Landscapers, installers and site crews move paving, machines and pallets through gates and yards where a lorry crane can't go. They need a tracked carrier with a loading crane. One person should drive it, load its deck, and work it standing clear of the load, indoors as well as on wet lawns. The crane must come off, so that the bare carrier can take other tools and pass a house door.

The maker is a small steel-fabrication shop with two welders. No dedicated tool for one part may cost more than €3,000.

| Need | Target or limit |
|---|---|
| Hook load at reach from the slewing axis | 500 kg at 0.98 m, 300 kg at 1.70 m, 200 kg at 2.47 m |
| Crane's working arc | both sides and over the deck |
| Deck load, crane aboard | 1,200 kg |
| Own mass with crane | at most 1,100 kg |
| Width | at most 1,000 mm ready to travel; 850 mm without crane |
| Length and height, ready to travel | at most 1,800 and 1,900 mm |
| Speed | at least 2.5 km/h |
| Slope, fully laden | short climbs of 15°, and holding there |
| Mean ground pressure, laden | at most 100 kPa |
| Energy | electric, 48 V, 8 h of mixed work, overnight charge from 230 V |
| Trailer coupling | 50 mm ball, ISO 1103 |
| Crane off or on | 10 minutes, with a hoist at hand |
| Volume and cost | 60 a year; at most €30,000 each to build |

---

**A crane wider than its machine**

The chart asks about 5 kN m at every reach, from a machine that may be only 850 mm wide without its crane. On its tracks alone it would fall over. With 200 kg out to the right, the load pulls 1.96 kN × (2.50 − 0.38 m) = 4.2 kN m about the track's edge, and 1,000 kg of machine holds only 9.8 × 0.38 = 3.7 kN m. Ballast would use up the mass limit, so the crane gets two legs that pull out to 798 mm from the middle.

The machine then tips about a line from a foot to the rear of the track. Its weight lies about 0.6 m inside that line and the load at worst 1.74 m outside, so 5.9 kN m stands against 3.4. For work the feet are wound down until the tracks bear under the raised sprockets at x −590. Otherwise the rear support would be the last roller at −300, with much less in hand over the tail.

**Ground pressure sets the tracks**

Laden, the machine weighs 2,200 kg, or 21.6 kN. Four tyres at 100 kPa would each need a print of 0.054 m², 270 mm long on a 200 mm tyre. Tracks 200 wide, with 650 mm between their outer rollers, give 21.6 / (2 × 0.2 × 0.65) = 83 kPa.

A hull 336 wide fits between them and holds battery, power pack and electrics low down. The deck lies above. Without the crane the whole is 760 wide.

**Climbing and holding**

The sprocket's pitch radius is 14 × 72 / 2π = 160 mm. On 15°, with a tenth of the weight as rolling resistance, each side needs (5.6 + 2.1 kN) × 0.16 / 2 = 0.62 kN m. A 48 V motor with a 12 N m peak behind a 90:1 wheel gearbox gives about 1,000 N m, and 390 continuously. Long laden climbs are therefore out. A laden turn on the spot is estimated at 800 N m, still to be tested. The spring-applied brake holds 12 × 90 = 1,080 N m against 450.

The gearbox's own tapered bearings carry the sprocket. Rollers and idlers run on sealed 6205 bearings on fixed axles. The idler's fork slides in two guides and is pushed forward by an M16 screw, so the clamp bolts carry none of its load.

**Legs that slide into a 60 mm pedestal**

With 500 kg over one side and the near track lifted, a foot takes (4.9 × 1.29 + 9.8 × 0.28) / 1.08 = 8.4 kN. I size for 10. The beam sees 5.5 kN m at its sleeve's mouth. A 46 mm tube with 5 mm walls would reach 543 MPa, beyond S355. Solid 42CrMo4 bar, less its stop groove, sees about 403 MPa against a yield of 650. Nothing is welded to it; its head is held by four screws.

The legs swivel up for travel and are wound by hand cranks on Tr20x4 screws. Powered legs would cost two more cylinders and their valves.

A foot is 160 mm across, so 8.4 kN presses on a wet lawn with 8.4 / 0.0201 = 418 kPa, and it can sink and tip the machine. Each crane therefore comes with two bought polyethylene ground pads, 400 mm square and 40 thick, and a label on each leg calls for them under the feet on every job. They bring the 418 kPa down to 8.4 / 0.16 = 53, and travel tied to the deck's lashing eyes. Pads and labels aren't drawn. With a full deck a foot can take (4.9 × 1.29 + 21.6 × 0.28) / 1.08 = 11.5 kN, which the pad spreads to 72 kPa while it bends at about 4 MPa, a fifth of its yield; the beam then sees 403 × 1.15 = 463 MPa, still below its yield. The sleeve, swivel, jack and latches have yet to be worked out for 11.5 kN before release.

**Turning the column without a brake**

A single-start worm of module 4 turns a 48-tooth bronze wheel. Its lead angle of 4.8° locks itself at rest, so the slew has no brake. Shaking can make such a worm creep: a rough drive with the boom folded must show that it holds, or the column needs a lock. Through it the orbital motor turns the column with 600 N m rated. If the levelled machine still leans 3°, the load asks 5.0 × sin 3° = 0.26 kN m plus friction.

Two tapered roller bearings, back to back, carry the moment. The hollow spindle is 90/46 at the upper one: 5.0 kN m / 66,700 mm³ = 75 MPa. Its bore takes four hoses and the load sensor's lead, which twist over the 180° arc. Hardened dowels end that arc. Hoses outside the column would have to sweep across the deck.

**Lifting and reaching**

The boom folds down beside the column, which keeps the height near 1,690. With the boom level, the 60 mm lift cylinder has a lever of 174 mm: 5.05 kN m / 0.174 m / 2,827 mm² = 103 bar, plus the boom's weight. The pump gives 200.

Square sections would need side pads that carry none of the load. Hexagonal ones, each folded as two halves, slide on pads on their sloping faces, so the load itself centres them. A 40/25 cylinder on top pushes the first extension 720 mm. The second is pulled out 770 mm by hand and pinned, which saves another cylinder. A 15 mm spine stiffens it.

**One function at a time**

The cost aim decides the hydraulics. One proportional valve serves lift, telescope and slew through two on/off diverters, where a bank would need three proportional sections. The operator, who works by radio, gives up combined movements.

A pressure sensor on the lift cylinder stops lifting and telescoping out at 120 bar. The pressure may rise past 45 bar only while both feet bear and both beams are out.

**Taking the crane off**

The crane stands on its own deck. Two coned pegs, both on the left, centre it and keep it from going on backwards. Four spring bolts shoot into keepers on the carrier's corner posts. Two flat-face couplers and one plug join oil and electrics.

**Sixty a year from a welding shop**

Most steel is laser-cut, folded or sawn, then MAG-welded and painted. That needs fixtures but no dedicated dies. Rollers, idlers and the slew housing are sand-cast in ductile iron, since that takes only patterns. The housing's pattern and core box are still to be quoted against the €3,000 limit. The crane base is milled, because the lower bearing, the worm's blocks and the housing are all located on it. Drives, cylinders, valves, tracks and the worm wheel are bought.

**Assembly and reach for service**

Idler forks and rollers go on first, then the gearmotors from outside, the sprockets and the tracks. The hull is fitted out from above before the carrier deck is bolted on. The crane is built up on its housing and set on the pedestal with four M16 screws.

With the crane aboard, the fuses are under the motor lid, and the isolator and oil filler are on the end panel. With it off, two hatches open on the electronics. A screw in each gearbox frees its track for towing, and one on the lift valve lowers a load without power.

**Against the brief**

- Hook loads: to be tested. With the boom level the cylinder lifts all three. Raised fully, the cylinder's lever falls to 69 mm, and 300 kg with the telescope out asks 115 bar before the boom's weight. The limiter may stop the last of the lift. The boom's weight must be added to this sum over the whole arc; if it passes 120 bar, the limit has to follow the boom's angle, for which the model has no sensor yet. Stability is to be tested at 125% load.
- Arc: met, 180° over the deck and to both sides.
- Deck load: 3.6 kN a roller if spread evenly; the frames are to be tested.
- Mass: met, 1,012 kg with the two ground pads of 6 kg each.
- Width: met, at most about 930 over raised legs and cranks; 760 without the crane.
- Length and height: met, about 1,600 over tow ball and hoses, and 1,690.
- Speed: met, 50 rpm gives 3.0 km/h.
- Slope: torque and brakes met for short climbs; stability to be tested.
- Ground pressure: met, 83 kPa under the tracks.
- Energy: 48 V met. 180 Ah is 8.6 kWh, so 8 h holds at a mean of 1.1 kW; to be tested. Charging at 25 A takes 7.2 h, met.
- Coupling: met, a 50 mm ball to ISO 1103.
- Crane exchange: to be tested.
- Cost: not costed; the parts list must be priced against €30,000 before release. Diverters, hand-moved legs, the manual extension and cut-and-welded steel serve it.

Two more open points and a trade-off remain. For travel the boom must be folded at 60° of slew, since at either end of the arc it lies in a raised leg's way. Nothing in the model marks or senses that angle yet; a mark or switch must be added. The folded lift cylinder passes the column by only about 2 mm, so its shut length is ordered to +1/0. Whether the welded column's own tolerances leave that gap is still to be worked out. Cut edges that neither tumbler nor mill can take are dressed by hand.

design.py (build123d, millimetres) builds the pieces and their assembly, and ends with product, the parts list, where each made piece names the folder of its shop programs. Its other words: bodies: what moves as one, the first standing still; joins: how the copies of a body hold; joints: a tree, each at 0 in the pose drawn; stops: copies that meet at the end of a range; loops: pins that close a linkage; couples: gears, screws, belts and cables; cables: drawn only; order: each copy with the way it comes from, and how far; show: about six seconds of the product at work; carries: the load of its use; yearly: how many are made in a year; spec: the ratings, loads, sizes and flows of such a product; drives: what moves each axis; tools: tool points with their payload; tolerances: datums, sizes and fits that matter, by piece. Part 1 of 5:

FILE: design.py
"""Tracked electric carrier with an exchangeable 500 kg hydraulic loading crane."""
import math

from build123d import *


UP, DOWN, AHEAD, BACK, LEFT, RIGHT = (0, 0, 1), (0, 0, -1), (1, 0, 0), (-1, 0, 0), (0, 1, 0), (0, -1, 0)  # ahead is the crane's end
SIDES = (1, -1)  # left, right
CORNERS = [(1, 1), (1, -1), (-1, 1), (-1, -1)]
STANDING = (Align.CENTER, Align.CENTER, Align.MIN)
THROUGH = 4000
PITCH = {3: 0.5, 4: 0.7, 5: 0.8, 6: 1, 8: 1.25, 10: 1.5, 12: 1.75, 16: 2}  # ISO 261 coarse
CLEAR = {3: 3.4, 4: 4.5, 5: 5.5, 6: 6.6, 8: 9, 10: 11, 12: 13.5, 16: 17.5, 20: 22}  # ISO 273 medium
TIGHT, SEATED = 0.02, 0.04  # interference of a tapered bearing on its shaft and in its seat, and of a dowel
FINE = 1.5  # pitch of the fine threads from M12 to M22
THIN, SHEET, PLATE, HEAVY = 3, 5, 8, 12  # stock thicknesses
# Cut edges are drawn square and broken 0.3 before the coat: tumbled, chamfered on the mill, or dressed by hand where neither machine takes the piece

# ---- Tracks and running gear
TRACK_Y, TRACK_W, TRACK_LINKS, TRACK_PITCH = 280, 200, 47, 72
TRACK_IN, TRACK_OUT, LUG_H, HORN_H = 12, 8, 14, 22  # rubber inside and outside the cords, tread lugs, guide horns
HORN_Y, HORN_W, HORN_L = 26, 24, 46
TOOTH_HOLE = (38, 26)
KNUCKLE_D, LINK_SEAM = 16, 1
SPROCKET_X, SPROCKET_Z, SPROCKET_TEETH, SPROCKET_T, SPROCKET_TIP, SPROCKET_PHASE = -590, 190, 14, 20, 166, -6.5
SPROCKET_R = SPROCKET_TEETH * TRACK_PITCH / (2 * math.pi)
DRUM_D, DRUM_WALL, DRUM_FACE, WHEEL_PCD, WHEEL_PILOT = 168, 7, 168, 100, 56
ROLLER_XS, ROLLER_Z, ROLLER_D, ROLLER_W, ROLLER_WAIST, ROLLER_GAP = (-300, 0, 350), 104, 140, 124, 88, 84
IDLER_X, IDLER_Z, IDLER_D, IDLER_W, IDLER_HUB = 632, 210, 250, 24, 91
BALL_BORE, BALL_OD, BALL_W, SPACER_L, AXLE_D = 25, 52, 15, 14, 31  # bearing 6205-2RS
SHIELD_D, SHIELD_T, SHIELD_GAP, AXLE_LEAD = 58, 3, 1, 2  # a spacer's flange keeps grit off the bearing's seal
BALL_SEAT = BALL_OD - 0.015  # M7, for an outer ring that turns

# ---- Hull and track frames
HULL_Y, HULL_TAIL, HULL_HEAD, BELLY_Z, HULL_CHAMFER = 168, -725, 700, 90, 45
NOSE_Z, STEP_X, HULL_TOP, LID_Z, LID_LOW = 356, -440, 440, 359, 316
HULL_IN, FLOOR_Z = HULL_Y - PLATE, BELLY_Z + PLATE
LID_SCREWS, LID_BAR_X = [(HULL_TAIL, s * 133, 332) for s in SIDES], STEP_X - 10
TOW_Z, TOW_HOLES, TOW_BALL, TOW_REACH, TOW_RISE, TOW_T, WEAR_Y = 305, 90, 50, 63, 55, 15, 95
TOW_RIB_W = 40  # a flat bar behind the end wall's free edge takes the tow ball's pull to the hull's sides
FLANGE_W, WEAR_STRIP = 40, (24, 70)
LID_NOTCH = (92, 72, 19, 10)  # half widths below and above, height, radius: it clears the tow ball's flange
CABLE_WINDOW_Z, CABLE_WINDOW = 296, (260, 76, 15)
DRAIN_D, DRAIN_Y, TRIM_WALL, TRIM_LEG, TRIM_GRIP = 10, 142, 2, 4, 0.4  # drains, and the rubber trim on edges that cables pass
DECK_BOLT_Y = HULL_Y + FLANGE_W / 2
GEAR_PILOT, GEAR_PCD, GEAR_FLANGE, GEAR_FLANGE_T, GEAR_D, GEAR_RATIO = 152, 176, 194, 10, 140, 90  # wheel gearbox
DISCONNECT_D, DISCONNECT_L, DISCONNECT_HEAD = 12, 20, (16, 4)  # the screw in the middle of each gearbox that frees its track for towing
MOTOR_D, MOTOR_L, MOTOR_PCD, MOTOR_SHAFT = 128, 104, 140, 20
BRAKE_D, BRAKE_L, BRAKE_PCD, BRAKE_DISC = 128, 48.4, 112, 9
FRAME_X0, FRAME_X1, FRAME_LOW, FRAME_TOP, FRAME_GAP = -340, 418, 95, 292, 144
WALL_IN, WALL_OUT = TRACK_Y - FRAME_GAP / 2, TRACK_Y + FRAME_GAP / 2  # the faces that the axles lie between
COVER_Y, COVER_X0, COVER_X1, COVER_TIP, COVER_TIP_H, COVER_BEND = 372, -317, 430, 690, 112, 2
COVER_SCREW_XS, COVER_SCREW_Z, TONGUE_Z, TONGUE_W = (-244, 266), 263, 103, 22
COVER_GAP = COVER_Y - THIN - WALL_OUT - PLATE
COVER_LIP, COVER_TIP_R, COVER_SLOT, POST_D, AXLE_EAR_R = 22, 15, (82, 30), 20, 19
END_SLANT, END_SCREW_YS, END_SCREW_Z = 30, (251, 338), 197  # the frame's end runs back toward the hull
ARCH_YS, ARCH_TOP, ARCH_R = (290, 312, 352), 160, 8  # over the first roller: the foot and head of its sloping side, and its upright side
CLAMP_X, CLAMP_ZS = 349, (IDLER_Z - 18, IDLER_Z + 18)
FORK_H, FORK_TAIL, BRIDGE_X, BRIDGE_T, GUIDE_LOW = 64, 252, 478, 20, 140
FORK_GUIDE_X, FORK_PLAY = 277, 1  # a second guide, under the tails of both fork plates
TENSION_Z = IDLER_Z - 22  # low, so that a spanner reaches the screw's head from under the fork
TENSION_IN, TENSION_OUT = 30, 10  # the fork's travel to slacken and to tighten the track
FORK_GAP = IDLER_HUB + 2 * SPACER_L
FORK_Y = WALL_OUT - HEAVY - FORK_GAP / 2  # the fork is clamped to the outer wall
SKID_XS, SKID_Y, SKID, SKID_HOLES, SKID_POST = (-225, 280), 336, (210, 30, 8), 170, 26
SKID_Z = FRAME_TOP + PLATE + SKID_POST + PLATE

# ---- Inside the hull
LEDGE, LEDGE_L, LEDGE_HOLES, TRAY_T = 20, 200, 160, 6
DRIVE_TRAY, RADIO_TRAY = (-320, 240), (520, 320)  # x of the middle, z of the underside
TRAY_L, TRAY_W = 220, 316
BATTERY_X, BATTERY = 92, (560, 300, 280)
BATTERY_FEET = [(a * (BATTERY[0] / 2 + 18), b * 100) for a, b in CORNERS]
PACK_X, PACK_FEET, FILLER_AT = 527, [(a * 108, b * 112) for a, b in CORNERS], (26, -102)
PACK_PORT, TANK_NECK = (109, 60, 32), (22, 23, 248)  # the mouth of the left elbow; the filling spigot: diameter, reach, height
CHARGER_X, CHARGER_FEET = -325, [(a * 85, b * 90) for a, b in CORNERS]
CONTROLLER_AT, CONTROLLER_FEET = [(-45, s * 71) for s in SIDES], [(a * 52, b * 61) for a, b in CORNERS]
CONTACTOR_AT, SWITCH_FEET = (65, 62), [(0, s * 45) for s in SIDES]
FUSE_X, FUSE_Z, FUSE_SHELF = -503, 256, (105, 120)  # the fuse box stands under the motor lid, which comes off with the attachment on
FUSE_STUDS = [(x, y) for y in (24, 0, -24) for x in (22, -22)]  # main fuse out and in; pump and branches' common bar; right and left drive
CONVERTER_AT, RECEIVER_AT, BOX_FEET = (-52, 72), (-52, -72), [(0, s * 58) for s in SIDES]
BOARD_AT, BOARD, BOARD_T, STANDOFF_H = (58, 0), (90, 150), 1.6, 10
BOARD_HOLES = [(a * (BOARD[0] / 2 - 5), b * (BOARD[1] / 2 - 5)) for a in SIDES for b in (-1, 0, 1)]
BOARD_PLUGS = {"J1": (-36, 52), "J2": (-36, -50), "J3": (-36, -20), "J5": (-36, 14), "J6": (-36, 33), "J4": (36, 52), "J7": (36, 20), "J8": (36, -20),
               "J9": (36, -50), "J11": (36, 36)}
PANEL_Z, PANEL, PANEL_WINDOW, PANEL_HOLE, LAMP_HOLE = 372, (312, 116, 8), (264, 80, 10), 22.5, 20.5
PANEL_SCREWS = [(a * 145, b * 46) for a, b in CORNERS]
STOP_Y, ISOLATOR_Y, KEY_Y, SOCKET_Y, INLET_Y, FILLER_Y = 108, 56, 6, -30, -66, -106
ISOLATOR_M, ISOLATOR_BACK, ISOLATOR_STUD, FILLER_M, FILLER_BACK = 40, 58, 11, 30, 36  # their threads, and how far they reach behind the panel's face
COUPLER_Y, COUPLER_Z, LAMP_Y, LAMP_Z, AERIAL_Z = 26, 220, 118, 272, 272
AERIAL_FOOT, AERIAL_D, AERIAL_L = (36, 10), 24, 70  # it stands clear of the hull's steel and ends behind the tracks' noses
EARTH_AT = (HULL_HEAD - PLATE, -70, 305)

# ---- Carrier deck and attachment
DECK_L, CARRIER_W, TUBE, TUBE_WALL, TUBE_R = 1400, 760, 60, 4, 8
BAY, HATCH = 360, (322, 342, 9)  # the cross tubes' pitch over the hull, and the hatches between them
FINGER_Y, FINGER_D, CUP = -115, 32, (60.3, 2.9, 38)  # a hatch's finger hole, closed below by a weld cap DN50: diameter, wall, height
CROSS_XS = [(TUBE - DECK_L) / 2] + [(DECK_L - TUBE) / 2 - k * BAY for k in (3, 2, 1, 0)]
SEAT_Z = HULL_TOP + TUBE + SHEET  # where the attachment sits
POST_Y, POST_T, POST_Z0, POST_Z1, HANDLE_OUT, HANDLE_Z, HANDLE_D = 346, 20, 444, 548, 58, 465, 10
POST_HOLE, POST_HOLE_ZS = 8, (484, 514)
CAP_SHOULDER, CAP_TIP, CAP_EYE_X = 34, 77, 33  # the post's cap, from the deck's end
KEY_HOLE, PLATE_HOLE, PLATE_INSET = 22, 26, 12  # a driver reaches the deck's bolts through these
TUBE_DRAIN_Y = 300  # the rain that they let into the cross tubes runs out here, beside the hull
DECK_W, DECK_Z, DECK_PLAY = 750, 555, 4  # play to the posts at each end, for two welded frames
DECK_END = DECK_L / 2 - DECK_PLAY
RIB_Y, RIB_T, RIB_H, CROSS_RIB_XS = 160, 25, DECK_Z - SHEET - SEAT_Z, (-410, -50, 330)
SOCKET_X, SOCKET_W, SOCKET_IN, SOCKET_T, TAB_Y, TAB_L = 484, 50, 240, 4, 268, 37
EYE_X, EYE_Y, EYE_D = 598, 274, 18
PEG_Y, PEG_D, PEG_STEM, PEG_L, PEG_CONE, PEG_TIP, PEG_HOLE = 256, 24, 18, 80, 25, 4, 26  # two pegs, both on the left
LATCH_Y, LATCH_Z, LATCH_OUT, LATCH_D, LATCH_TRAVEL, LATCH_LUG_Y, KEEPER_Y, KEEPER_PLAY = 265, 527, 30, 14, 32, 305, 320, 4
LATCH_FEET = [(0, -19, 13), (0, 19, -13)]
LATCH_HANDLE, LATCH_NOTCH = -52, 2  # drawn and turned a quarter, the handle rests in the notch of the case's horn
ELBOW_YS, ELBOW_Z, PORT_PLATE_Y, PORT_SCREW_YS = (11, 31, 51, 71), 532, (-36, 127), (-22, 113)
ELBOW_THREAD, ELBOW_HOLE, ELBOW_TAIL, ELBOW_NUT = 12, 12.5, 26, (6, 17)  # bulkhead fittings 6L, with a nut behind the deck's end
CRANE_X, PEDESTAL, PEDESTAL_Z, BASE_BOLTS = 500, 330, DECK_Z + TUBE, 256
SLEEVE_X, SLEEVE_L, SLEEVE_WALL, PLUNGER_Y, BEAM_STOP_Y = 55, 496, 5, 210, 90
HOSE_SLOT, HOSE_WINDOW, DECK_BORE, PEDESTAL_BORE = (677, -80), (22, 102, 3), 46, 72  # ways for the hoses
STRAP_W = 16  # the bar across a sleeve's mouth, where the loaded beam presses up
FOOT_SENSOR_Y, FOOT_SENSOR_M, FOOT_SENSOR_L, FOOT_SENSOR_GAP = 71, 8, 30, 0.5  # inductive switch under each beam's tail, sunk below the sleeve's floor
STATION_AT, STATION, STATION_FEET, STATION_GLAND = (655, 230), (68, 68, 53), [(s * 18, s * 42) for s in SIDES], (18, -54, 18)  # second emergency stop, behind the crane
BOLT_BOSS_D, BOLT_BOSS_THREAD = 40, 32
VALVE_X, VALVE_W, VALVE_H, VALVE_L, VALVE_ZS, VALVE_SINK = 608, 45, 62, 82, (632, 662), 2
VALVE_SCREWS, VALVE_PORT_XS, VALVE_PORT_Y = [(44, 48), (73, 9), (9, 9)], (41, 71), 10.5
# Elbows under the valves: x, y, drop, and how far each is swung from +y toward +x. Their hose ends lie 29 or more apart
CYLINDER_ELBOWS = [(x, s * VALVE_PORT_Y, drop, 15) for s, drop in ((-1, 50), (1, 20)) for x in VALVE_PORT_XS]
SUPPLY_ELBOWS = [(x, s * VALVE_PORT_Y, 20, 45) for x, s in zip(VALVE_PORT_XS, SIDES)]
SLEW_PORTS, ADAPTER_L, ELBOW_REACH, HOSE_END_L = [(50, 18), (66, 46)], 10, 20, 46  # x and z on the upper valve's inner side
VALVE_TOP_XS, VALVE_FITTING = (30, 58), 27
LINK_D, LINK_WALL, LINK_BEND, LINK_STRAIGHT, LINK_GRIP = 8, 1.5, 20, 32, 7  # the pipes from valve to valve; a cutting-ring fitting 8L needs two nuts' height of straight

# ---- Outriggers; y runs outward from the carrier's middle
# A beam and its glides pass the narrowest tube 60 x 5 to EN 10219: 48.4 inside, with corners of R7
BEAM, BEAM_R, BEAM_TAIL, BEAM_Z, BEAM_LOCKS, BEAM_TRAVEL = 46, 5, 65, DECK_Z + TUBE / 2, 447, 463
GLIDE_D, GLIDE_TIGHT, GLIDE_PROUD, GLIDE_EDGE, GLIDE_X, GLIDE_INSET = 12, 0.2, 1.6, 0.8, 12, 14  # the beam's own weight slides on these, at the sleeve's mouth and its own tail
HEAD_SCREWS, HEAD_THREAD, HEAD_SINK, CHEEK_PLAY = [(a * 12, b * 12) for a, b in CORNERS], 20, 0.3, 0.5  # the welded head is screwed to the beam's end
LEG_Y, LEG_LOW, LEG_TOP, SWIVEL_Z, SWIVEL_PLAY, SWIVEL_D, INDEX_R = 798, 178, 675, 643, 0.3, 30, 50
LEG_FACE = LEG_Y - TUBE / 2 - PLATE
BEAM_END = LEG_FACE - SWIVEL_PLAY - PLATE
HUB_L, CHEEK_L, CHEEK_TOP, WASHER_D, STOP_M, STOP_SLOT, STOP_DEPTH = 31, 40, 22, 46, 10, 13, 7
STOP_CENTRES = BEAM_TRAVEL + STOP_M - STOP_SLOT
STUB_SPIGOT, STUB_BEVEL, STUB_COLLAR, STUB_COLLAR_L, STUB_FILLET = 36, 6, 40, 6, 2  # its collar seats on the leg plate; its bevel takes the weld from behind
SWIVEL_PLATE = (36, 68, 30)  # half widths of its stem and head, half height of its head
FOOT_D, INNER_W, INNER_TOP = 160, 50, 420
# For work the feet are wound 45 further, until the tracks bear under the sprockets: the machine then stands on these and its feet.
JACK_UP, JACK_DOWN, JACK_LEAD = LEG_LOW - SHEET, 77, 4
NUT_D, NUT_L, NUT_PCD, THRUST_H, SPINDLE_END = 28, 40, 38, 11, 12
NUT_Z = INNER_TOP + HEAVY
CRANK_D, CRANK_Z, CRANK_R, CRANK_TAIL, CRANK_TOP, CRANK_BEND, CRANK_PIN_Z = 14, 718, 122, 46, 825, 22, 692
CRANK_HUB_D, CRANK_PIN_D = 18, 4
PLUNGER_M, PLUNGER_PIN, PLUNGER_TRAVEL, PLUNGER_THREAD, WELD_NUT_H = 20, 12, 10, 18, 14
INDEX_HOLE, LOCK_HOLE, LOCK_DEPTH = 12.8, 14, 11  # index holes in the swivel; wider ones in the beams, which slide with 1 of play

# ---- Slewing gear; heights from the base's top
BASE, BASE_H, BASE_R, SLEW_Y = 300, 45, 25, -33
BASE_Z = PEDESTAL_Z + PLATE + BASE_H
HOUSING_R, HOUSING_FLANGE, HOUSING_STEP, HOUSING_H, HOUSING_BACK, HOUSING_WALL = 113, 116, 23, 118, 175, 9
HOUSING_LID, HOUSING_TOP, LID_D, SEAL_BOSS_D, EAR_H = 132, 140, 216, 138, 16
LID_WALL = 13  # the risers stand on the lid, and feed the walls and the bearing's boss through it
COLLAR_D, COLLAR_H = 170, 4  # on the base, behind the lower bearing
HOUSING_EARS, HOUSING_BOSSES = [(s * 127, 15) for s in SIDES], [(s * 95, 69) for s in SIDES]
HOUSING_DOWELS, PULL_DOWEL_L = [(s * 102, 50) for s in SIDES], 32  # they line the housing up with the bearings and the worm on the base
MODULE, WHEEL_TEETH, WHEEL_W, WORM_D, WORM_L, WORM_Z, BACKLASH = 4, 48, 36, 48, 72, 50, 0.3
WORM_Y, WORM_LEAD = (MODULE * WHEEL_TEETH + WORM_D) / 2, math.pi * MODULE
WHEEL_OD, MESH_WAY = 202, 10  # the base slides this far to bring the worm into the wheel's throat
BLOCK_X, BLOCK_T, BLOCK_W, BLOCK_H, BLOCK_HOLES, WORM_SHOULDER, WORM_END = 56, 30, 62, 82, 40, 58, 94
ORBIT_FACE, ORBIT_PILOT, ORBIT_PCD, ORBIT_SHAFT, ORBIT_L, DRIVE_PIN_X = 112, 32, 96, 16, 116, 87
WORM_BORE, SHIM_T, DRIVE_PIN_D, DRIVE_FLOAT = 16.5, 0.5, 6, 2.5  # the motor's shaft floats in the worm and drives by its cross pin, which stands clear of its slot's floor
WHEEL_BORE, WHEEL_HUB, WHEEL_LOW, WHEEL_HIGH, KEY_W, KEY_H, KEY_L, KEY_DEEP = 80, 110, 12, 86, 22, 14, 63, 9
SLEW_RANGE, STOP_R, STOP_D, STOP_L, WHEEL_STOP_Z, BASE_STOP_Z = 180, 72, 20, 60, 18, -30  # hardened dowels that end the slew
DOWEL_D, DOWEL_L = 10, 24  # one under each block takes the worm's thrust of 8 kN
UPPER_CUP, LOWER_CUP, SPINDLE_BORE, FUNNEL_D, NECK_FILLET, HUB_FILLET = 98, -2, 46, 64, 1.5, 1
NUT_OD, NUT_H, SOCKET_ROOM = 92, 12, 106  # lock nut KM14, and the room for its socket spanner
FOOT_SEAL = (65, 110, 10)
NECK_D, NECK_TOP = 105, 212
# Tapered roller bearings: bore, outside, width, cone width, cup width, roller, rollers, raceway angle, roller angle, apex, apex to roller
B32918 = (90, 125, 23, 23, 19, 8.4, 32, 12.5, 11.6, -251, 267.3)
B32914 = (70, 100, 20, 20, 16, 7, 30, 11.9, 11, -209.2, 222.7)
B30205 = (25, 52, 16.25, 15, 13, 6.3, 16, 13.86, 11.92, -82.9, 93.2)
NECK_LOW, CONE_LOW, SPINDLE_LOW = UPPER_CUP + B32918[2], LOWER_CUP - B32914[2], -BASE_H

# ---- Column; from the slewing axis at the top of its flange
COLUMN_Z, COLUMN_W, COLUMN_BACK, COLUMN_FRONT, COLUMN_NECK, COLUMN_H = BASE_Z + NECK_TOP + HEAVY, 66, -58, 45, (2, 690), 764
COLUMN_BEVEL, BACK_BEND = [(COLUMN_BACK, 712), (-38, COLUMN_H)], 9.5
PIVOT, FOOT_PIN, BOSS_D, BOSS_L = (-16, 735), (87, 42), 44, 69
PIN_D, FOOT_PIN_D, HOOK_PIN_D, BUSH_OD, BUSH_L = 25, 20, 16, 28, 25
CLAMP_HEIGHTS, HOSE_X, HOSE_D, HOSE_OUT = (120, 572), 15, 12, 11
SIDE_SLOTS, SIDE_SLOT, BACK_SLOT_Z, BACK_SLOT = [(-10, 404), (-21, 289)], (36, 28, 13), 58, (44, 56, 12)  # a hose's end fitting, 22 across, passes their grommets
CABLE_HOLE_AT, CABLE_HOLE = (0, 240), 25  # for the load sensor's lead and its plug
FLANGE_HALF, FLANGE_BACK, FLANGE_FRONT, FLANGE_R = 44, -65, 59, 10
FLANGE_WINDOW_Y, FLANGE_WINDOW = -8, (50, 64, 20)  # for the hoses
EAR = [(4, 10, 4), (FOOT_PIN[0] + 21, FOOT_PIN[1] - 24, 20), (FOOT_PIN[0] + 21, FOOT_PIN[1] + 20, 20), (36, 78, 4)]  # corners, with their radii
LIFT_ARCHES = [((8, -45), 8, 407), ((20, -46), -12, 293)]  # the hoses in the side's slots: place inside, y outside, height

# ---- Boom; x along it from the pivot, z square to it
STOWED, LIFT_RANGE, BOOM_N, BOOM_T, BOOM_R, VEE = 78, 140, 122, 5, 9.5, 25
TRAVEL_SLEW = 60  # folded at this angle, the boom clears the stowed legs and the pedestal; the worm holds it there
SECTIONS = [(70, 112, -8, 925), (56, 87, 0, 984), (42, 62, 7, 984)]  # width, height, from, to: boom and two extensions, with room for shimmed pads
SPINE_XS, SPINE_H, SPINE_T, SPINE_HOLE, SPINE_NOTCH = (50, 540), 44, 15, 16, (30, 4, 3)  # a web between the second extension's ridges
STROKE, PULL_OUT = 720, 770
PAD_L, PAD_W, PAD_T, PAD_OFFSETS, PAD_SINK = 40, 13, 5, (14, 10), 0.8  # they run in grease on bare steel, clear of the ridge welds
PAD_SHIM = 1  # picked from 0 to 2 thick under each pad, to leave 0.3 of play at the tightest place of the stroke
PAD_SCREW_XS, GREASE_X, GREASE_OUT = (-7, 7), 700, 1
MOUTH_PADS = (904, 955)
TAIL_PADS = ((20, 20), (27, MOUTH_PADS[1] - PAD_L - PULL_OUT))  # above and below; the last pad stops the manual extension
ROD_PIN, HOOK_PIN, HOOK_T, LOCK_X = (178, 26), (996, 48), 18, 947
RAM_N, RAM_X0, RAM_HEAD, RAM_X1, RAM_BORE, RAM_ROD = 236, 115, 800, 940, 40, 25
SADDLE_X0, SADDLE_W, SADDLE_N, WEB_L, WEB_Y = 796, 96, 193, 88, 20
KEY_WINDOW, KEY_WINDOW_Y = (28, 16, 6), 31  # a key reaches the upper pads' screws through the saddle
# The telescope's cylinder rocks on trunnions and its rod ends between ball washers, so it follows the extension's play and sag
TRUNNION_X, TRUNNION_D, TRUNNION_PLAY, RAM_COLLAR, LUG_Y, LUG_L, CAP_SCREW_XS = 830, 20, 0.4, (58, 48), 36, 60, (-20, 20)
BALL_STACK, ROD_STUD, ROD_FLOAT, ROD_THREAD, ROD_THREAD_L = 10, 20, 0.5, 16, 21
LIFT_BORE, LIFT_ROD, LIFT_TUBE, LIFT_STROKE = 60, 35, 70, 340
DOUBLER, DOUBLER_X, CAP_INSET, COLLAR_RIM, ROD_PLATE_RIM, ROD_PLATE_EAR, ROD_PLATE_W, WELD_GAP = (42, 34), 894, 2.5, 7, 9, 22, 90, 0.3
CHEEK = [(-65, -92, 26), (113, 65, 40), (183, -24, 27), (245, 98, 3), (11, 98, 3)]  # corners, with their radii
LUG_TOP, LUG_LOW, LUG_HALF = 156, 68, 19
GUSSET_L, GUSSET_TOP = 45, RAM_N - 22
ROD_CHEEK_Y, ROD_CHEEK_L, ROD_CHEEK_NS = 35, 30, (100, 130, 180, 246)  # two cheeks before the rod plate, deepest over the extension's upper ridge
CROSS_PIN_D, CROSS_HOLE, INNER_HOLE, CROSS_GRIP, CROSS_TIP, RING_EYE, RING_D = 10, 10.2, 10.8, 60, 9.5, 10, 23  # locks the manual extension in or out


def sin(degrees):
    return math.sin(math.radians(degrees))


def cos(degrees):
    return math.cos(math.radians(degrees))


def tan(degrees):
    return math.tan(math.radians(degrees))


def ring(d, count, first=0):
    """Evenly spaced points on a circle."""
    return [(d / 2 * cos(first + 360 * k / count), d / 2 * sin(first + 360 * k / count)) for k in range(count)]


def on(origin, z_dir=UP, x_dir=None):
    """The place at origin whose z points along z_dir."""
    return Location(Plane(origin, x_dir or (AHEAD if abs(Vector(z_dir).normalized().X) < 0.9 else LEFT), z_dir))


def block(x0, x1, y0, y1, z0, z1, mode=Mode.ADD):
    with Locations(((x0 + x1) / 2, (y0 + y1) / 2, (z0 + z1) / 2)):
        Box(x1 - x0, y1 - y0, z1 - z0, mode=mode)


def rounds(d, places, way, length, mode=Mode.ADD):
    """A cylinder from each place along way."""
    with Locations(*[on(p, way) for p in places]):
        Cylinder(d / 2, length, align=STANDING, mode=mode)


def holes(d, places, way=UP, depth=None):
    """A hole from each place along way: depth deep, or right through."""
    rounds(d, [Vector(p) - Vector(way) * (0 if depth else THROUGH / 2) for p in places], way, depth or THROUGH, Mode.SUBTRACT)


def tapped(d, places, way, depth):
    """Blind tapped holes, drilled three pitches deeper than their thread."""
    holes(d, places, way, depth)
    holes(round(d - PITCH[d], 1), places, way, depth + 3 * PITCH[d])


def sunk(d, places, way, deeper=0):
    """Countersinks for ISO 10642 heads."""
    with Locations(*[on(p, way) for p in places]):
        Cone(1.12 * d + deeper, d / 2, 0.62 * d + deeper, align=STANDING, mode=Mode.SUBTRACT)


def lead_in(d, place, way):
    """The chamfer at the mouth of a bearing's seat."""
    with Locations(on(place, way)):
        Cone(d / 2 + 0.5, d / 2 - 0.5, 1, align=STANDING, mode=Mode.SUBTRACT)


def hexagons(across, places, way, length, mode=Mode.ADD):
    for p in places:
        with BuildSketch(on(p, way)) as outline:
            RegularPolygon(across / 2, 6, major_radius=False, rotation=30)
        extrude(outline.sketch, length, dir=way, mode=mode)


def outline(points, plane=Plane.XY):
    """A closed outline; a third number in a point rounds that corner."""
    with BuildSketch() as shape:
        Polygon(*[p[:2] for p in points], align=None)
        for p in points:
            if len(p) > 2 and p[2]:
                fillet(shape.vertices().sort_by_distance(p[:2])[0], p[2])
    return plane * shape.sketch


def folded(points, t, r, plane=Plane.XY):
    """The section of a bent sheet: points run along its outer face, turning left."""
    ways = [(Vector(b) - Vector(a)).normalized() for a, b in zip(points, points[1:])]
    inner = []
    for p, a, b in zip(points, ways[:1] + ways, ways + ways[-1:]):
        q = Vector(p) + Vector(0, 0, 1).cross(a + b) * (t / (1 + a.dot(b)))
        inner.append((q.X, q.Y))
    side = lambda line, radius: [line[0], *[(*p, radius) for p in line[1:-1]], line[-1]]
    return outline(side(points, r + t) + side(inner, r)[::-1], plane)


def turned(points):
    """A body of revolution about z from (diameter, z) points."""
    revolve(outline([(p[0] / 2, *p[1:]) for p in points], Plane.XZ), Axis.Z)


def square_tube(size, wall, plane):
    """Cold-formed hollow section to EN 10219."""
    with BuildSketch() as section:
        RectangleRounded(size, size, 2 * wall)
        RectangleRounded(size - 2 * wall, size - 2 * wall, wall, mode=Mode.SUBTRACT)
    return plane * section.sketch


def sleeve(outer, inner, length, edge=0.5):
    with BuildPart() as part:
        Cylinder(outer / 2, length, align=STANDING)
        holes(inner, [(0, 0)])
        if edge:
            chamfer(part.edges().filter_by(GeomType.CIRCLE), edge)
    return part.part


def flat_bar(length, width, t):
    with BuildPart() as part:
        Box(length, width, t, align=STANDING)
    return part.part


def bent_rod(d, points, r):
    with BuildPart() as part:
        with BuildLine() as path:
            FilletPolyline(*points, radius=r)
        with BuildSketch(on(points[0], Vector(points[1]) - Vector(points[0]))):
            Circle(d / 2)
        sweep(path=path.line)
    return part.part


def hose_end(mouth, way):
    """A hose's swivel nut and ferrule, screwed on a fitting's mouth."""
    hexagons(17, [mouth], way, 14)
    rounds(12, [mouth], way, HOSE_END_L)
    rounds(19, [Vector(mouth) + Vector(way) * 18], way, HOSE_END_L - 18)


# ================================================================ Hull
GEAR_SCREWS, MOTOR_SCREWS, BRAKE_SCREWS, WHEEL_SCREWS = ring(GEAR_PCD, 6), ring(MOTOR_PCD, 4, 45), ring(BRAKE_PCD, 3, 90), ring(WHEEL_PCD, 4)
HULL_LINE = [(HULL_TAIL, NOSE_Z), (HULL_TAIL, BELLY_Z + HULL_CHAMFER), (HULL_TAIL + HULL_CHAMFER, BELLY_Z), (HULL_HEAD - HULL_CHAMFER, BELLY_Z),
             (HULL_HEAD, BELLY_Z + HULL_CHAMFER), (HULL_HEAD, HULL_TOP)]
TUB_R = 10


def make_hull_side():
    with BuildPart() as side:
        extrude(outline([HULL_LINE[0], *[(*p, TUB_R + PLATE) for p in HULL_LINE[1:-1]], HULL_LINE[-1], (STEP_X, HULL_TOP), (STEP_X, NOSE_Z)],
                        Plane.XZ), PLATE / 2, both=True)
        holes(GEAR_PILOT, [(SPROCKET_X, 0, SPROCKET_Z)], LEFT)
        holes(8, [(SPROCKET_X + a, 0, SPROCKET_Z + b) for a, b in GEAR_SCREWS], LEFT)
    return side.part


def make_hull_tub():
    with BuildPart() as tub:
        extrude(folded(HULL_LINE, PLATE, TUB_R, Plane.XZ), HULL_IN, both=True)
        holes(CLEAR[16], [(HULL_TAIL, s * TOW_HOLES / 2, TOW_Z) for s in SIDES], AHEAD, PLATE)
        holes(8, LID_SCREWS, AHEAD, PLATE)
        holes(8, [(x + a, b) for x, feet in ((BATTERY_X, BATTERY_FEET), (PACK_X, PACK_FEET)) for a, b in feet])
        holes(6, [(CHARGER_X + a, b) for a, b in CHARGER_FEET])
        holes(DRAIN_D, [(x, DRAIN_Y) for x in (STEP_X - 30, CHARGER_X, PACK_X)])
        holes(6, [EARTH_AT], AHEAD, PLATE)
        with BuildSketch(Plane.YZ.offset(HULL_HEAD)):  # the switch panel's window
            with Locations((0, PANEL_Z)):
                RectangleRounded(*PANEL_WINDOW)
        extrude(amount=-PLATE, mode=Mode.SUBTRACT)
        holes(6, [(HULL_HEAD, a, PANEL_Z + b) for a, b in PANEL_SCREWS], BACK, PLATE)
        holes(PANEL_HOLE, [(HULL_HEAD, s * COUPLER_Y, COUPLER_Z) for s in SIDES], BACK, PLATE)
        holes(LAMP_HOLE, [(HULL_HEAD, 0, AERIAL_Z), *[(HULL_HEAD, s * LAMP_Y, LAMP_Z) for s in SIDES]], BACK, PLATE)
    return tub.part


def make_hull_bulkhead():
    with BuildPart() as bulkhead:
        block(0, PLATE, -HULL_IN, HULL_IN, FLOOR_Z, HULL_TOP)
        with BuildSketch(Plane.YZ):  # way for the motor cables
            with Locations((0, CABLE_WINDOW_Z)):
                RectangleRounded(*CABLE_WINDOW)
        extrude(amount=PLATE, mode=Mode.SUBTRACT)
    return bulkhead.part


def make_tow_rib():
    return flat_bar(2 * HULL_IN, TOW_RIB_W, PLATE)


def make_fuse_shelf():
    with BuildPart() as shelf:
        block(STEP_X - FUSE_SHELF[0], STEP_X, -FUSE_SHELF[1] / 2, FUSE_SHELF[1] / 2, -PLATE, 0)
        holes(5, moved(SWITCH_FEET, (FUSE_X, 0)))
    return shelf.part


def make_hull_flange():
    with BuildPart() as flange:
        block(STEP_X, HULL_HEAD, -FLANGE_W / 2, FLANGE_W / 2, -HEAVY, 0)
        holes(12, [(x, 0) for x in CROSS_XS[1:]])
    return flange.part


def make_ledge():
    with BuildPart() as ledge:
        block(-LEDGE_L / 2, LEDGE_L / 2, -LEDGE / 2, LEDGE / 2, -LEDGE, 0)
        holes(6, [(s * LEDGE_HOLES / 2, 0) for s in SIDES])
    return ledge.part


def make_wear_strip():
    return flat_bar(*WEAR_STRIP, SHEET)


def make_motor_lid():
    top, front, corner = LID_Z + THIN, HULL_TAIL - THIN, 2 * THIN
    wide, narrow, high, r = LID_NOTCH
    with BuildPart() as lid:
        extrude(folded([(HULL_Y + THIN, LID_LOW), (HULL_Y + THIN, top), (-HULL_Y - THIN, top), (-HULL_Y - THIN, LID_LOW)], THIN, THIN,
                       Plane.YZ.offset(front + corner + 1)), STEP_X - 2 - front - corner, dir=AHEAD)
        extrude(folded([(front + 4 * corner, top), (front, top), (front, LID_LOW)], THIN, THIN, Plane.XZ), HULL_Y - THIN - 1, both=True)
        extrude(outline([(-wide, LID_LOW - 1), (wide, LID_LOW - 1), (narrow, LID_LOW + high, r), (-narrow, LID_LOW + high, r)], Plane.YZ.offset(front)), THIN,
                dir=AHEAD, mode=Mode.SUBTRACT)
        holes(CLEAR[8], LID_SCREWS, AHEAD)
        holes(CLEAR[6], [(LID_BAR_X, s * LEDGE_HOLES / 2) for s in SIDES])
    return lid.part


def make_tow_ball():
    """ISO 1103 ball on a two-bolt flange; x runs out from the hull."""
    with BuildPart() as tow:
        with BuildSketch(Plane.YZ):
            SlotCenterToCenter(TOW_HOLES, 44)
        extrude(amount=TOW_T)
        with BuildSketch(Plane.YZ):  # the flange's wider back
            SlotCenterToCenter(TOW_HOLES, 54)
        extrude(amount=THIN)
        add(bent_rod(29, [(5, 0, 0), (TOW_REACH, 0, 0), (TOW_REACH, 0, TOW_RISE)], 24))
        with Locations((TOW_REACH, 0, TOW_RISE)):
            Sphere(TOW_BALL / 2)
        holes(CLEAR[16], [(0, s * TOW_HOLES / 2, 0) for s in SIDES], AHEAD)
    return tow.part


# ================================================================ Track frames
def frame_tail(y):
    """The x at which the inside of the frame's slanted end lies."""
    return FRAME_X0 - (WALL_OUT + PLATE - y) * tan(END_SLANT)


def on_frame_end(y, z, side=1):
    """A place on the outside of the frame's end."""
    return on((frame_tail(y) - SHEET / cos(END_SLANT), side * y, z), (-cos(END_SLANT), side * sin(END_SLANT), 0), UP)


def frame_wall(t, outside):
    with BuildPart() as wall:
        with BuildSketch(Plane.XZ):
            with Locations((frame_tail(outside), FRAME_LOW)):
                Rectangle(FRAME_X1 - frame_tail(outside), FRAME_TOP - FRAME_LOW, align=Align.MIN)
            with Locations(*[(x, ROLLER_Z) for x in ROLLER_XS]):
                Circle(AXLE_EAR_R)
        extrude(amount=t / 2, both=True)
    return wall.part


def make_inner_wall():  # welded on a gauge 0.5 wider than the axles, which the rollers' bolts draw in
    with BuildPart() as wall:
        add(frame_wall(HEAVY, WALL_IN))
        holes(12, [(x, 0, ROLLER_Z) for x in ROLLER_XS], LEFT)
    return wall.part


def make_outer_wall():
    with BuildPart() as wall:
        add(frame_wall(PLATE, WALL_OUT + PLATE))
        holes(CLEAR[12], [(x, 0, ROLLER_Z) for x in ROLLER_XS], LEFT)
        holes(8, [(x, 0, COVER_SCREW_Z) for x in COVER_SCREW_XS], LEFT)
        with BuildSketch(Plane.XZ):  # slots that let the fork move while the track is tensioned
            with Locations(*[(CLAMP_X + (TENSION_OUT - TENSION_IN) / 2, z) for z in CLAMP_ZS]):
                SlotCenterToCenter(TENSION_IN + TENSION_OUT, CLEAR[10] + FORK_PLAY)
        extrude(amount=PLATE, both=True, mode=Mode.SUBTRACT)
    return wall.part


SKID_SCREWS = [x + s * SKID_HOLES / 2 for x in SKID_XS for s in SIDES]


def make_frame_top():
    with BuildPart() as top:
        edges = (HULL_Y, WALL_OUT + PLATE)
        extrude(outline([(frame_tail(y), y) for y in edges[::-1]] + [(FRAME_X1 + HEAVY, y) for y in edges]), PLATE / 2, both=True)
        holes(8, [(x, SKID_Y) for x in SKID_SCREWS])
    return top.part


def make_frame_end():
    """The left one."""
    bend, root = (tuple(on_frame_end(y, 0).position)[:2] for y in (COVER_Y, HULL_Y + SHEET * sin(END_SLANT)))
    along = lambda y: (COVER_Y - y) / cos(END_SLANT)
    foot, head, upright = map(along, ARCH_YS)
    with BuildPart() as end:
        extrude(folded([(COVER_X0 - 2, COVER_Y), bend, root], SHEET, SHEET, Plane.XY.offset(FRAME_LOW)), FRAME_TOP + PLATE - FRAME_LOW, dir=UP)
        arch = outline([(FRAME_LOW, -foot), (ARCH_TOP, -head, ARCH_R), (ARCH_TOP, -upright, ARCH_R), (FRAME_LOW, -upright)], Plane(on_frame_end(COVER_Y, 0)))
        extrude(arch, SHEET, both=True, mode=Mode.SUBTRACT)
        with Locations(*[on_frame_end(y, END_SCREW_Z) for y in END_SCREW_YS]):
            Hole(8 / 2, SHEET)
    return end.part


def make_right_frame_end():
    return mirror(make_frame_end(), Plane.XZ)


def fork_windows(rise, spread=0):
    """They guide the fork's plates; spread widens them to the outside."""
    with BuildSketch(Plane.YZ) as windows:
        with Locations(*[(FORK_Y + s * (FORK_GAP + HEAVY + spread) / 2, IDLER_Z + rise) for s in SIDES]):
            Rectangle(HEAVY + FORK_PLAY + spread, FORK_H + FORK_PLAY)
    extrude(windows.sketch, HEAVY, both=True, mode=Mode.SUBTRACT)


def make_frame_bulkhead():
    """A load on the idler bears up against its windows' roofs."""
    with BuildPart() as bulkhead:
        block(-HEAVY / 2, HEAVY / 2, HULL_Y, WALL_OUT + PLATE, GUIDE_LOW, FRAME_TOP)
        fork_windows(-FORK_PLAY / 2)
        holes(16, [(0, FORK_Y, TENSION_Z)], AHEAD)
    return bulkhead.part


def make_fork_guide():
    """The tails of both fork plates bear down on it, so the clamp bolts carry none of the idler's load."""
    with BuildPart() as guide:
        block(-HEAVY / 2, HEAVY / 2, WALL_IN, WALL_OUT, GUIDE_LOW, FRAME_TOP)
        fork_windows(FORK_PLAY / 2, HEAVY)
    return guide.part


def make_cover_boss():
    return sleeve(POST_D, CLEAR[8], COVER_GAP)


def make_cover_tongue():
    return flat_bar(TONGUE_W, COVER_GAP + THIN, THIN)


def make_side_cover():
    """The left one. Its nose leans in a little over the idler."""
    top = FRAME_TOP + PLATE + THIN + 0.5
    high, reach = top - 2 * THIN - 4, COVER_TIP + 10
    with BuildPart() as cover:
        extrude(folded([(reach, COVER_Y - (reach - COVER_X1) * tan(COVER_BEND)), (COVER_X1, COVER_Y), (COVER_X0, COVER_Y)], THIN, THIN), top, dir=UP)
        nose = [(COVER_TIP, IDLER_Z - s * COVER_TIP_H / 2, COVER_TIP_R) for s in SIDES]
        extrude(outline([(COVER_X0, FRAME_LOW), (COVER_X1 + 4, FRAME_LOW), *nose, (COVER_X1 + 4, high), (COVER_X0, high)], Plane.XZ), 2 * COVER_Y,
                both=True, mode=Mode.INTERSECT)
        extrude(folded([(COVER_Y, high - 10), (COVER_Y, top), (COVER_Y - COVER_LIP, top)], THIN, THIN, Plane.YZ.offset(COVER_X0)), COVER_X1 - 6 - COVER_X0, dir=AHEAD)
        holes(CLEAR[8], [(x, 0, COVER_SCREW_Z) for x in COVER_SCREW_XS], LEFT)
        with BuildSketch(Plane.XZ):
            with Locations((CLAMP_X, IDLER_Z)):
                SlotOverall(*COVER_SLOT, rotation=90)
            with Locations(*[(x, TONGUE_Z + THIN / 2) for x in COVER_SCREW_XS]):
                Rectangle(TONGUE_W + 2, THIN + 0.6)
        extrude(amount=2 * COVER_Y, both=True, mode=Mode.SUBTRACT)
    return cover.part


def make_right_side_cover():
    return mirror(make_side_cover(), Plane.XZ)


def make_skid():
    with BuildPart() as skid:
        with BuildSketch():
            RectangleRounded(*SKID)
        extrude(amount=-PLATE)
        places = [(s * SKID_HOLES / 2, 0) for s in SIDES]
        holes(CLEAR[8], places)
        sunk(8, places, DOWN)
    return skid.part


def make_skid_post():
    return sleeve(POST_D, CLEAR[8], SKID_POST)


def make_fork_plate():
    with BuildPart() as plate:
        with BuildSketch(Plane.XZ):
            with Locations((FORK_TAIL - IDLER_X, 0)):
                Rectangle(IDLER_X - FORK_TAIL, FORK_H, align=(Align.MIN, Align.CENTER))
            Circle(FORK_H / 2)
        extrude(amount=HEAVY / 2, both=True)
        holes(CLEAR[12], [(0, 0, 0)], LEFT)
        holes(10, [(CLAMP_X - IDLER_X, 0, z - IDLER_Z) for z in CLAMP_ZS], LEFT)
    return plate.part


def make_fork_bridge():
    return flat_bar(FORK_GAP, FORK_H, BRIDGE_T)


# ================================================================ Wheels and tracks
def wheel_bore(face):
    """Two seats for bearings 6205 that end at z = +-face, from the top down."""
    return [(s * z, d) for s, steps in ((1, 1), (-1, -1)) for z,
            d in [(face, BALL_OD + 1), (face - 0.5, BALL_SEAT), (face - BALL_W, BALL_SEAT), (face - BALL_W, BALL_OD - 7)][::steps]]


def both_ends(half):
    """A profile from its upper half, as (diameter, z) from the middle up."""
    return [(d, -z) for d, z in half[::-1] if z] + half


ROLLER_FACE = FRAME_GAP / 2 - SPACER_L
ROLLER_FLANK = [(ROLLER_WAIST, ROLLER_GAP / 2 - 5), (ROLLER_WAIST + 6, ROLLER_GAP / 2 - 2), (ROLLER_D, ROLLER_GAP / 2)]
IDLER_BOSS = 80
IDLER_WEB = [(IDLER_D, 0), (IDLER_D - 0.6, IDLER_W / 2 - 3), (IDLER_D - 6, IDLER_W / 2), (170, IDLER_W / 2), (160, 17), (120, 17), (110, 22),
             (IDLER_BOSS + 12, 22), (IDLER_BOSS + 6, 25)]
IDLER_STEP = 27  # the hub is turned down to here


def make_roller():
    end = ROLLER_W / 2
    with BuildPart() as roller:
        turned(both_ends([*ROLLER_FLANK, (ROLLER_D, end - 2), (ROLLER_D - 4, end), (ROLLER_D - 20, end), (ROLLER_D - 28, ROLLER_FACE)])
               + [(d, z) for z, d in wheel_bore(ROLLER_FACE)])
    return roller.part


def make_idler():
    end = IDLER_HUB / 2
    with BuildPart() as idler:
        turned(both_ends([*IDLER_WEB, (IDLER_BOSS + 6, IDLER_STEP), (IDLER_BOSS, IDLER_STEP), (IDLER_BOSS, end - 1), (IDLER_BOSS - 2, end)])
               + [(d, z) for z, d in wheel_bore(end)])
    return idler.part


def axle(face):
    end, bore = face + SPACER_L, CLEAR[12] - 1
    with BuildPart() as part:
        turned(both_ends([(AXLE_D, face - BALL_W), (BALL_BORE, face - BALL_W), (BALL_BORE, end - AXLE_LEAD), (BALL_BORE - AXLE_LEAD, end)]) + [(bore, end), (bore, -end)])
    return part.part


def make_roller_axle():
    return axle(ROLLER_FACE)


def make_idler_axle():
    return axle(IDLER_HUB / 2)


def make_axle_spacer():
    """Pressed on the axle against the inner ring; it ends short of the wall."""
    bore, hub, back, end = BALL_BORE - SEATED, AXLE_D + 1, SHIELD_GAP + SHIELD_T, SPACER_L - AXLE_LEAD
    with BuildPart() as spacer:
        turned([(bore, 0.5), (bore + 1, 0), (hub, 0), (hub, SHIELD_GAP), (SHIELD_D, SHIELD_GAP), (SHIELD_D, back), (hub, back), (hub, end - 0.5), (hub - 1, end),
                (bore + 1, end), (bore, end - 0.5)])
    return spacer.part


def make_ball_inner():
    return sleeve(33.6, BALL_BORE, BALL_W, 0)


def make_ball_outer():
    return sleeve(BALL_OD, 34, BALL_W, 0.1)


SPROCKET_MID = TRACK_Y - HULL_Y  # the drive's z runs outward from the hull's side


def make_sprocket_ring():
    root = SPROCKET_R - TRACK_IN
    with BuildPart() as sprocket:
        with BuildSketch():
            Circle(root)
            with PolarLocations(0, SPROCKET_TEETH):
                add(outline([(root - 4, -17), (SPROCKET_TIP, -7, 4), (SPROCKET_TIP, 7, 4), (root - 4, 17)]))
            Circle(DRUM_D / 2 + 0.1, mode=Mode.SUBTRACT)
        extrude(amount=SPROCKET_T / 2, both=True)
    return sprocket.part


DRUM_L, PILOT_DEPTH = DRUM_FACE - SPROCKET_MID + SPROCKET_T / 2 + 8, HEAVY - 2


def make_sprocket_drum():
    return sleeve(DRUM_D, DRUM_D - 2 * DRUM_WALL, DRUM_L, 0)


def make_sprocket_disc():
    with BuildPart() as disc:
        add(sleeve(DRUM_D, WHEEL_PILOT - 2, HEAVY, 0))
        holes(WHEEL_PILOT, [(0, 0)], UP, PILOT_DEPTH)
        lead_in(WHEEL_PILOT, (0, 0, 0), UP)
        holes(CLEAR[12], WHEEL_SCREWS)
    return disc.part

def track_path():
    """The line of the track's cords: (x, z, radius, from, to) for the arc on each wheel, anticlockwise from the sprocket."""
    wheels = [(SPROCKET_X, SPROCKET_Z, SPROCKET_R), *[(x, ROLLER_Z, ROLLER_D / 2 + TRACK_IN) for x in ROLLER_XS[::2]], (IDLER_X, IDLER_Z, IDLER_D / 2 + TRACK_IN)]
    leaves = [math.degrees(math.atan2(b[1] - a[1], b[0] - a[0]) - math.acos((a[2] - b[2]) / math.dist(a[:2], b[:2]))) for a, b in zip(wheels, wheels[1:] + wheels[:1])]
    return [(*w, leaves[k - 1], leaves[k - 1] + (leaves[k] - leaves[k - 1]) % 360) for k, w in enumerate(wheels)]


def track_loop(offset):
    arcs = [[Vector(x + (r + offset) * cos(a), 0, z + (r + offset) * sin(a)) for a in (a0, (a0 + a1) / 2, a1)] for x, z, r, a0, a1 in track_path()]
    return [edge for a, b in zip(arcs, arcs[1:] + arcs[:1]) for edge in (Edge.make_three_point_arc(*a), Edge.make_line(a[2], b[0]))]


def track_stations(shift):
    """A place at each link, shift pitches on from a sprocket tooth: x along the track, z outward."""
    edges, places = track_loop(0), []
    total = sum(e.length for e in edges)
    first = math.radians((SPROCKET_PHASE + 180 - track_path()[0][3]) % 360) * SPROCKET_R
    for k in range(TRACK_LINKS):
        run = (first + (k + shift) * total / TRACK_LINKS) % total
        for edge in edges:
            if run <= edge.length:
                way = edge % (run / edge.length)
                places.append(Location(Plane(edge @ (run / edge.length), way, (way.Z, 0, -way.X))))
                break
            run -= edge.length
    return places


def make_track():
    def lug(s):
        plan = lambda e, z: outline([(x, s * y) for x, y in [(-20 + e, 16 + e), (32 - e, 16 + e), (32 - e, 44 - e), (14 - e, 44 - e), (14 - e, 99 - e / 2),
            (-20 + e, 99 - e / 2)]], Plane.XY.offset(z))
        with BuildPart() as part:
            loft([plan(0, TRACK_OUT - 5), plan(7, TRACK_OUT + LUG_H)], ruled=True)
        return part.part

    with BuildPart() as horn:
        extrude(outline([(-HORN_L / 2, 3 - TRACK_IN), (HORN_L / 2, 3 - TRACK_IN), (13, -TRACK_IN - HORN_H), (-13, -TRACK_IN - HORN_H)], Plane.XZ), HORN_W / 2, both=True)
    near, far = lug(-1), lug(1)
    with BuildPart() as track:
        extrude(Face(Wire(track_loop(TRACK_OUT)), [Wire(track_loop(-TRACK_IN))]), TRACK_W / 2, both=True)
        with Locations(*track_stations(0)):
            Box(*TOOTH_HOLE, 3 * TRACK_IN, mode=Mode.SUBTRACT)
            with Locations((0, 0, -TRACK_IN), (0, 0, TRACK_OUT)):
                Box(2 * LINK_SEAM, TRACK_W + 2, 2 * LINK_SEAM, mode=Mode.SUBTRACT)
            with Locations(*[on((0, s * TRACK_W / 2, (TRACK_OUT - TRACK_IN) / 2), LEFT) for s in SIDES]):
                Cylinder(KNUCKLE_D / 2, 2 * LINK_SEAM, mode=Mode.SUBTRACT)
        add([p * near for p in track_stations(0.5)] + [p * far for p in track_stations(0)]
            + [p * Pos(0, s * HORN_Y, 0) * horn.part for p in track_stations(0.5) for s in SIDES])
        block(SPROCKET_X, IDLER_X, -TRACK_W, TRACK_W, -LUG_H, 0, Mode.SUBTRACT)  # the lugs flatten on the floor
    return track.part


# ================================================================ Track drive; z runs outward from the hull's side
MOTOR_BACK, SPIGOT_END = -PLATE - MOTOR_L, DRUM_FACE + 9
DISCONNECT_SEAT = (0, 0, SPIGOT_END - DISCONNECT_HEAD[1])


def make_gearbox_housing():
    with BuildPart() as housing:
        turned([(40, -PLATE), (GEAR_PILOT - 1.5, -PLATE), (GEAR_PILOT - 0.5, 0.5 - PLATE), (GEAR_PILOT - 0.5, 0), (GEAR_FLANGE, 0),
                (GEAR_FLANGE, GEAR_FLANGE_T), (GEAR_D, GEAR_FLANGE_T), (GEAR_D, 144), (70.1, 144), (70.1, 60), (40, 60)])
        holes(CLEAR[8], GEAR_SCREWS)
        holes(6, [(x, y, -PLATE) for x, y in MOTOR_SCREWS], UP, 14)
    return housing.part


def make_gearbox_output():
    with BuildPart() as output:
        turned([(0, 60.1), (70, 60.1), (70, 144.1), (130, 144.1), (130, DRUM_FACE), (WHEEL_PILOT - 0.06, DRUM_FACE), (WHEEL_PILOT - 0.06, SPIGOT_END - 1),
                (WHEEL_PILOT - 2, SPIGOT_END), (0, SPIGOT_END)])
        holes(12, [(x, y, DRUM_FACE) for x, y in WHEEL_SCREWS], DOWN, 21)
        holes(DISCONNECT_D, [DISCONNECT_SEAT], DOWN, 2 * DISCONNECT_L)
        holes(DISCONNECT_HEAD[0] + 1, [DISCONNECT_SEAT], UP, DISCONNECT_HEAD[1])
    return output.part


def make_disconnect_screw():
    """Screwed home, it holds the sun gear in mesh. Backed off, it lets the gear spring out, and the track runs free of motor and brake."""
    with BuildPart() as plug:
        rounds(DISCONNECT_D, [DISCONNECT_SEAT], DOWN, DISCONNECT_L)
        rounds(DISCONNECT_HEAD[0], [DISCONNECT_SEAT], UP, DISCONNECT_HEAD[1])
        hexagons(6, [(0, 0, SPIGOT_END)], DOWN, 6, Mode.SUBTRACT)
    return plug.part


def make_gearbox_input():
    with BuildPart() as shaft:
        turned([(MOTOR_SHAFT, 0.5 - PLATE), (39.9, 0.5 - PLATE), (39.9, 60), (0, 60), (0, 34), (MOTOR_SHAFT, 34)])
        block(-3, 3, 0, MOTOR_SHAFT / 2 + 2.8, -PLATE, 34, Mode.SUBTRACT)
    return shaft.part


def make_motor_stator():
    with BuildPart() as stator:
        turned([(25.1, -PLATE), (GEAR_PILOT - 1, -PLATE), (GEAR_PILOT - 1, -PLATE - 8), (MOTOR_D, -PLATE - 8), (MOTOR_D, MOTOR_BACK), (25.1, MOTOR_BACK),
                (25.1, MOTOR_BACK + 14), (72, MOTOR_BACK + 14), (72, -PLATE - 12), (25.1, -PLATE - 12)])
        rounds(24, [(0, 50, -50)], LEFT, 22)  # power socket
        rounds(16, [(0, 50, -85)], LEFT, 22)  # socket of the encoder and the winding's sensor
        holes(CLEAR[6], MOTOR_SCREWS)
        holes(6, [(x, y, MOTOR_BACK) for x, y in BRAKE_SCREWS], UP, 14)
    return stator.part


def make_motor_rotor():
    with BuildPart() as rotor:
        turned([(0, MOTOR_BACK - 22), (MOTOR_SHAFT, MOTOR_BACK - 22), (MOTOR_SHAFT, MOTOR_BACK), (25, MOTOR_BACK), (25, MOTOR_BACK + 14.1),
                (70, MOTOR_BACK + 14.1), (70, -PLATE - 12.1), (25, -PLATE - 12.1), (25, 0.5 - PLATE), (MOTOR_SHAFT, 0.5 - PLATE), (MOTOR_SHAFT, 32), (0, 32)])
        for z0, z1 in ((0, 30), (MOTOR_BACK - 20, MOTOR_BACK - 2)):  # keys DIN 6885, 6 x 6
            block(-3, 3, 0, MOTOR_SHAFT / 2 + 2.5, z0, z1)
    return rotor.part


def make_brake_body():
    with BuildPart() as body:
        rounds(BRAKE_D, [(0, 0, -BRAKE_DISC - 0.2)], DOWN, BRAKE_L - BRAKE_DISC - 0.2)
        rounds(10, BRAKE_SCREWS, DOWN, BRAKE_DISC + 1)
        holes(35, [(0, 0)])
        holes(6.4, BRAKE_SCREWS)
    return body.part


def make_brake_disc():
    with BuildPart() as disc:
        turned([(MOTOR_SHAFT, -0.1), (BRAKE_PCD - 12, -0.1), (BRAKE_PCD - 12, -BRAKE_DISC - 0.1), (34, -BRAKE_DISC - 0.1), (34, -20), (MOTOR_SHAFT, -20)])
        block(-3, 3, 0, MOTOR_SHAFT / 2 + 2.8, -20, 0, Mode.SUBTRACT)
    return disc.part


# ================================================================ Electrics and hydraulics in the hull
FOOT_T = 4
LEDGE_Y = HULL_IN - LEDGE / 2
TRAY_SCREWS = [(a * LEDGE_HOLES / 2, b * LEDGE_Y) for a, b in CORNERS]


def moved(points, by):
    return [(x + by[0], y + by[1]) for x, y in points]


def tray(bores):
    with BuildPart() as part:
        with BuildSketch():
            RectangleRounded(TRAY_L, TRAY_W, 6)
        extrude(amount=TRAY_T)
        holes(CLEAR[6], TRAY_SCREWS)
        for d, places in bores:
            holes(d, places)
    return part.part


CONTROLLER_SCREWS = [p for at in CONTROLLER_AT for p in moved(CONTROLLER_FEET, at)]
SWITCH_SCREWS = moved(SWITCH_FEET, CONTACTOR_AT)
BOX_SCREWS = moved(BOX_FEET, CONVERTER_AT) + moved(BOX_FEET, RECEIVER_AT)


def make_drive_tray():
    """It is the motor controllers' heat sink, and passes their heat to the hull."""
    return tray([(5, CONTROLLER_SCREWS + SWITCH_SCREWS)])


def make_radio_tray():
    return tray([(5, BOX_SCREWS), (3, moved(BOARD_HOLES, BOARD_AT)), (54, moved([FILLER_AT], (PACK_X - RADIO_TRAY[0], 0)))])


def cased(size, feet, screw, studs=()):
    """A unit in its case, on a foot plate, with terminal studs (x, y, diameter, height) on top."""
    with BuildPart() as unit:
        Box(*size, align=STANDING)
        fillet(unit.edges().group_by(Axis.Z)[-1] + unit.edges().filter_by(Axis.Z), 4)
        Box(max(size[0], 2 * max(abs(x) for x, y in feet) + 3 * screw), max(size[1], 2 * max(abs(y) for x, y in feet) + 3 * screw), FOOT_T, align=STANDING)
        for x, y, d, h in studs:
            rounds(d, [(x, y, size[2])], UP, h)
        holes(CLEAR[screw], feet)
    return unit.part


BATTERY_POLES = [(-240, s * 62) for s in SIDES]


def make_battery():
    return cased(BATTERY, BATTERY_FEET, 8, [(*p, 24, 22) for p in BATTERY_POLES] + [(240, 0, 18, 18)])


def make_charger():
    return cased((148, 240, 72), CHARGER_FEET, 6)


def make_motor_controller():
    return cased((116, 104, 42), CONTROLLER_FEET, 5, [(-42, y, 14, 16) for y in (-30, 0, 30)] + [(42, y, 14, 16) for y in (-22, 22)] + [(0, 0, 30, 14)])


def make_contactor():
    return cased((56, 70, 66), SWITCH_FEET, 5, [(0, s * 18, 14, 18) for s in SIDES])


def make_fuse():
    return cased((76, 72, 30), SWITCH_FEET, 5, [(*p, 14, 18) for p in FUSE_STUDS])


def make_converter():
    return cased((98, 98, 38), BOX_FEET, 5, [(30, s * 25, 14, 12) for s in SIDES])


def make_receiver():
    return cased((90, 98, 45), BOX_FEET, 5, [(25, 20, 16, 12), (25, -20, 9, 12)])


def make_power_pack():
    """Tank on the right; motor with its relay, and the proportional valve, on the left; the manifold across their ends."""
    with BuildPart() as pack:
        block(-120, 120, -126, 126, 0, FOOT_T)
        block(-96, 50, -134, 0, FOOT_T, 205)
        fillet(pack.edges().group_by(Axis.Z)[-1], 12)
        block(50, 96, -96, 96, FOOT_T, 140)
        rounds(120, [(-96, 66, 66)], AHEAD, 146)
        block(52, 94, 10, 60, 140, 186)
        rounds(38, [(73, -32, 163)], LEFT, 134)  # the valve's two coils
        rounds(44, [(-40, 66, 120)], UP, 50)  # pump relay
        neck, reach, height = TANK_NECK  # up through the radio tray, for the hose from the filler
        rounds(neck + 6, [(*FILLER_AT, 190)], UP, height + neck / 2 + 3 - 190)
        rounds(neck, [(*FILLER_AT, height)], AHEAD, reach)
        x, y, z = PACK_PORT
        for s in SIDES:  # elbows, turned outward
            block(96, x + 9, s * (y - 24) - 9, s * (y - 24) + 9, z - 9, z + 9)
            rounds(16, [(x, s * y, z)], (0, -s, 0), 24)
        holes(CLEAR[8], PACK_FEET)
    return pack.part
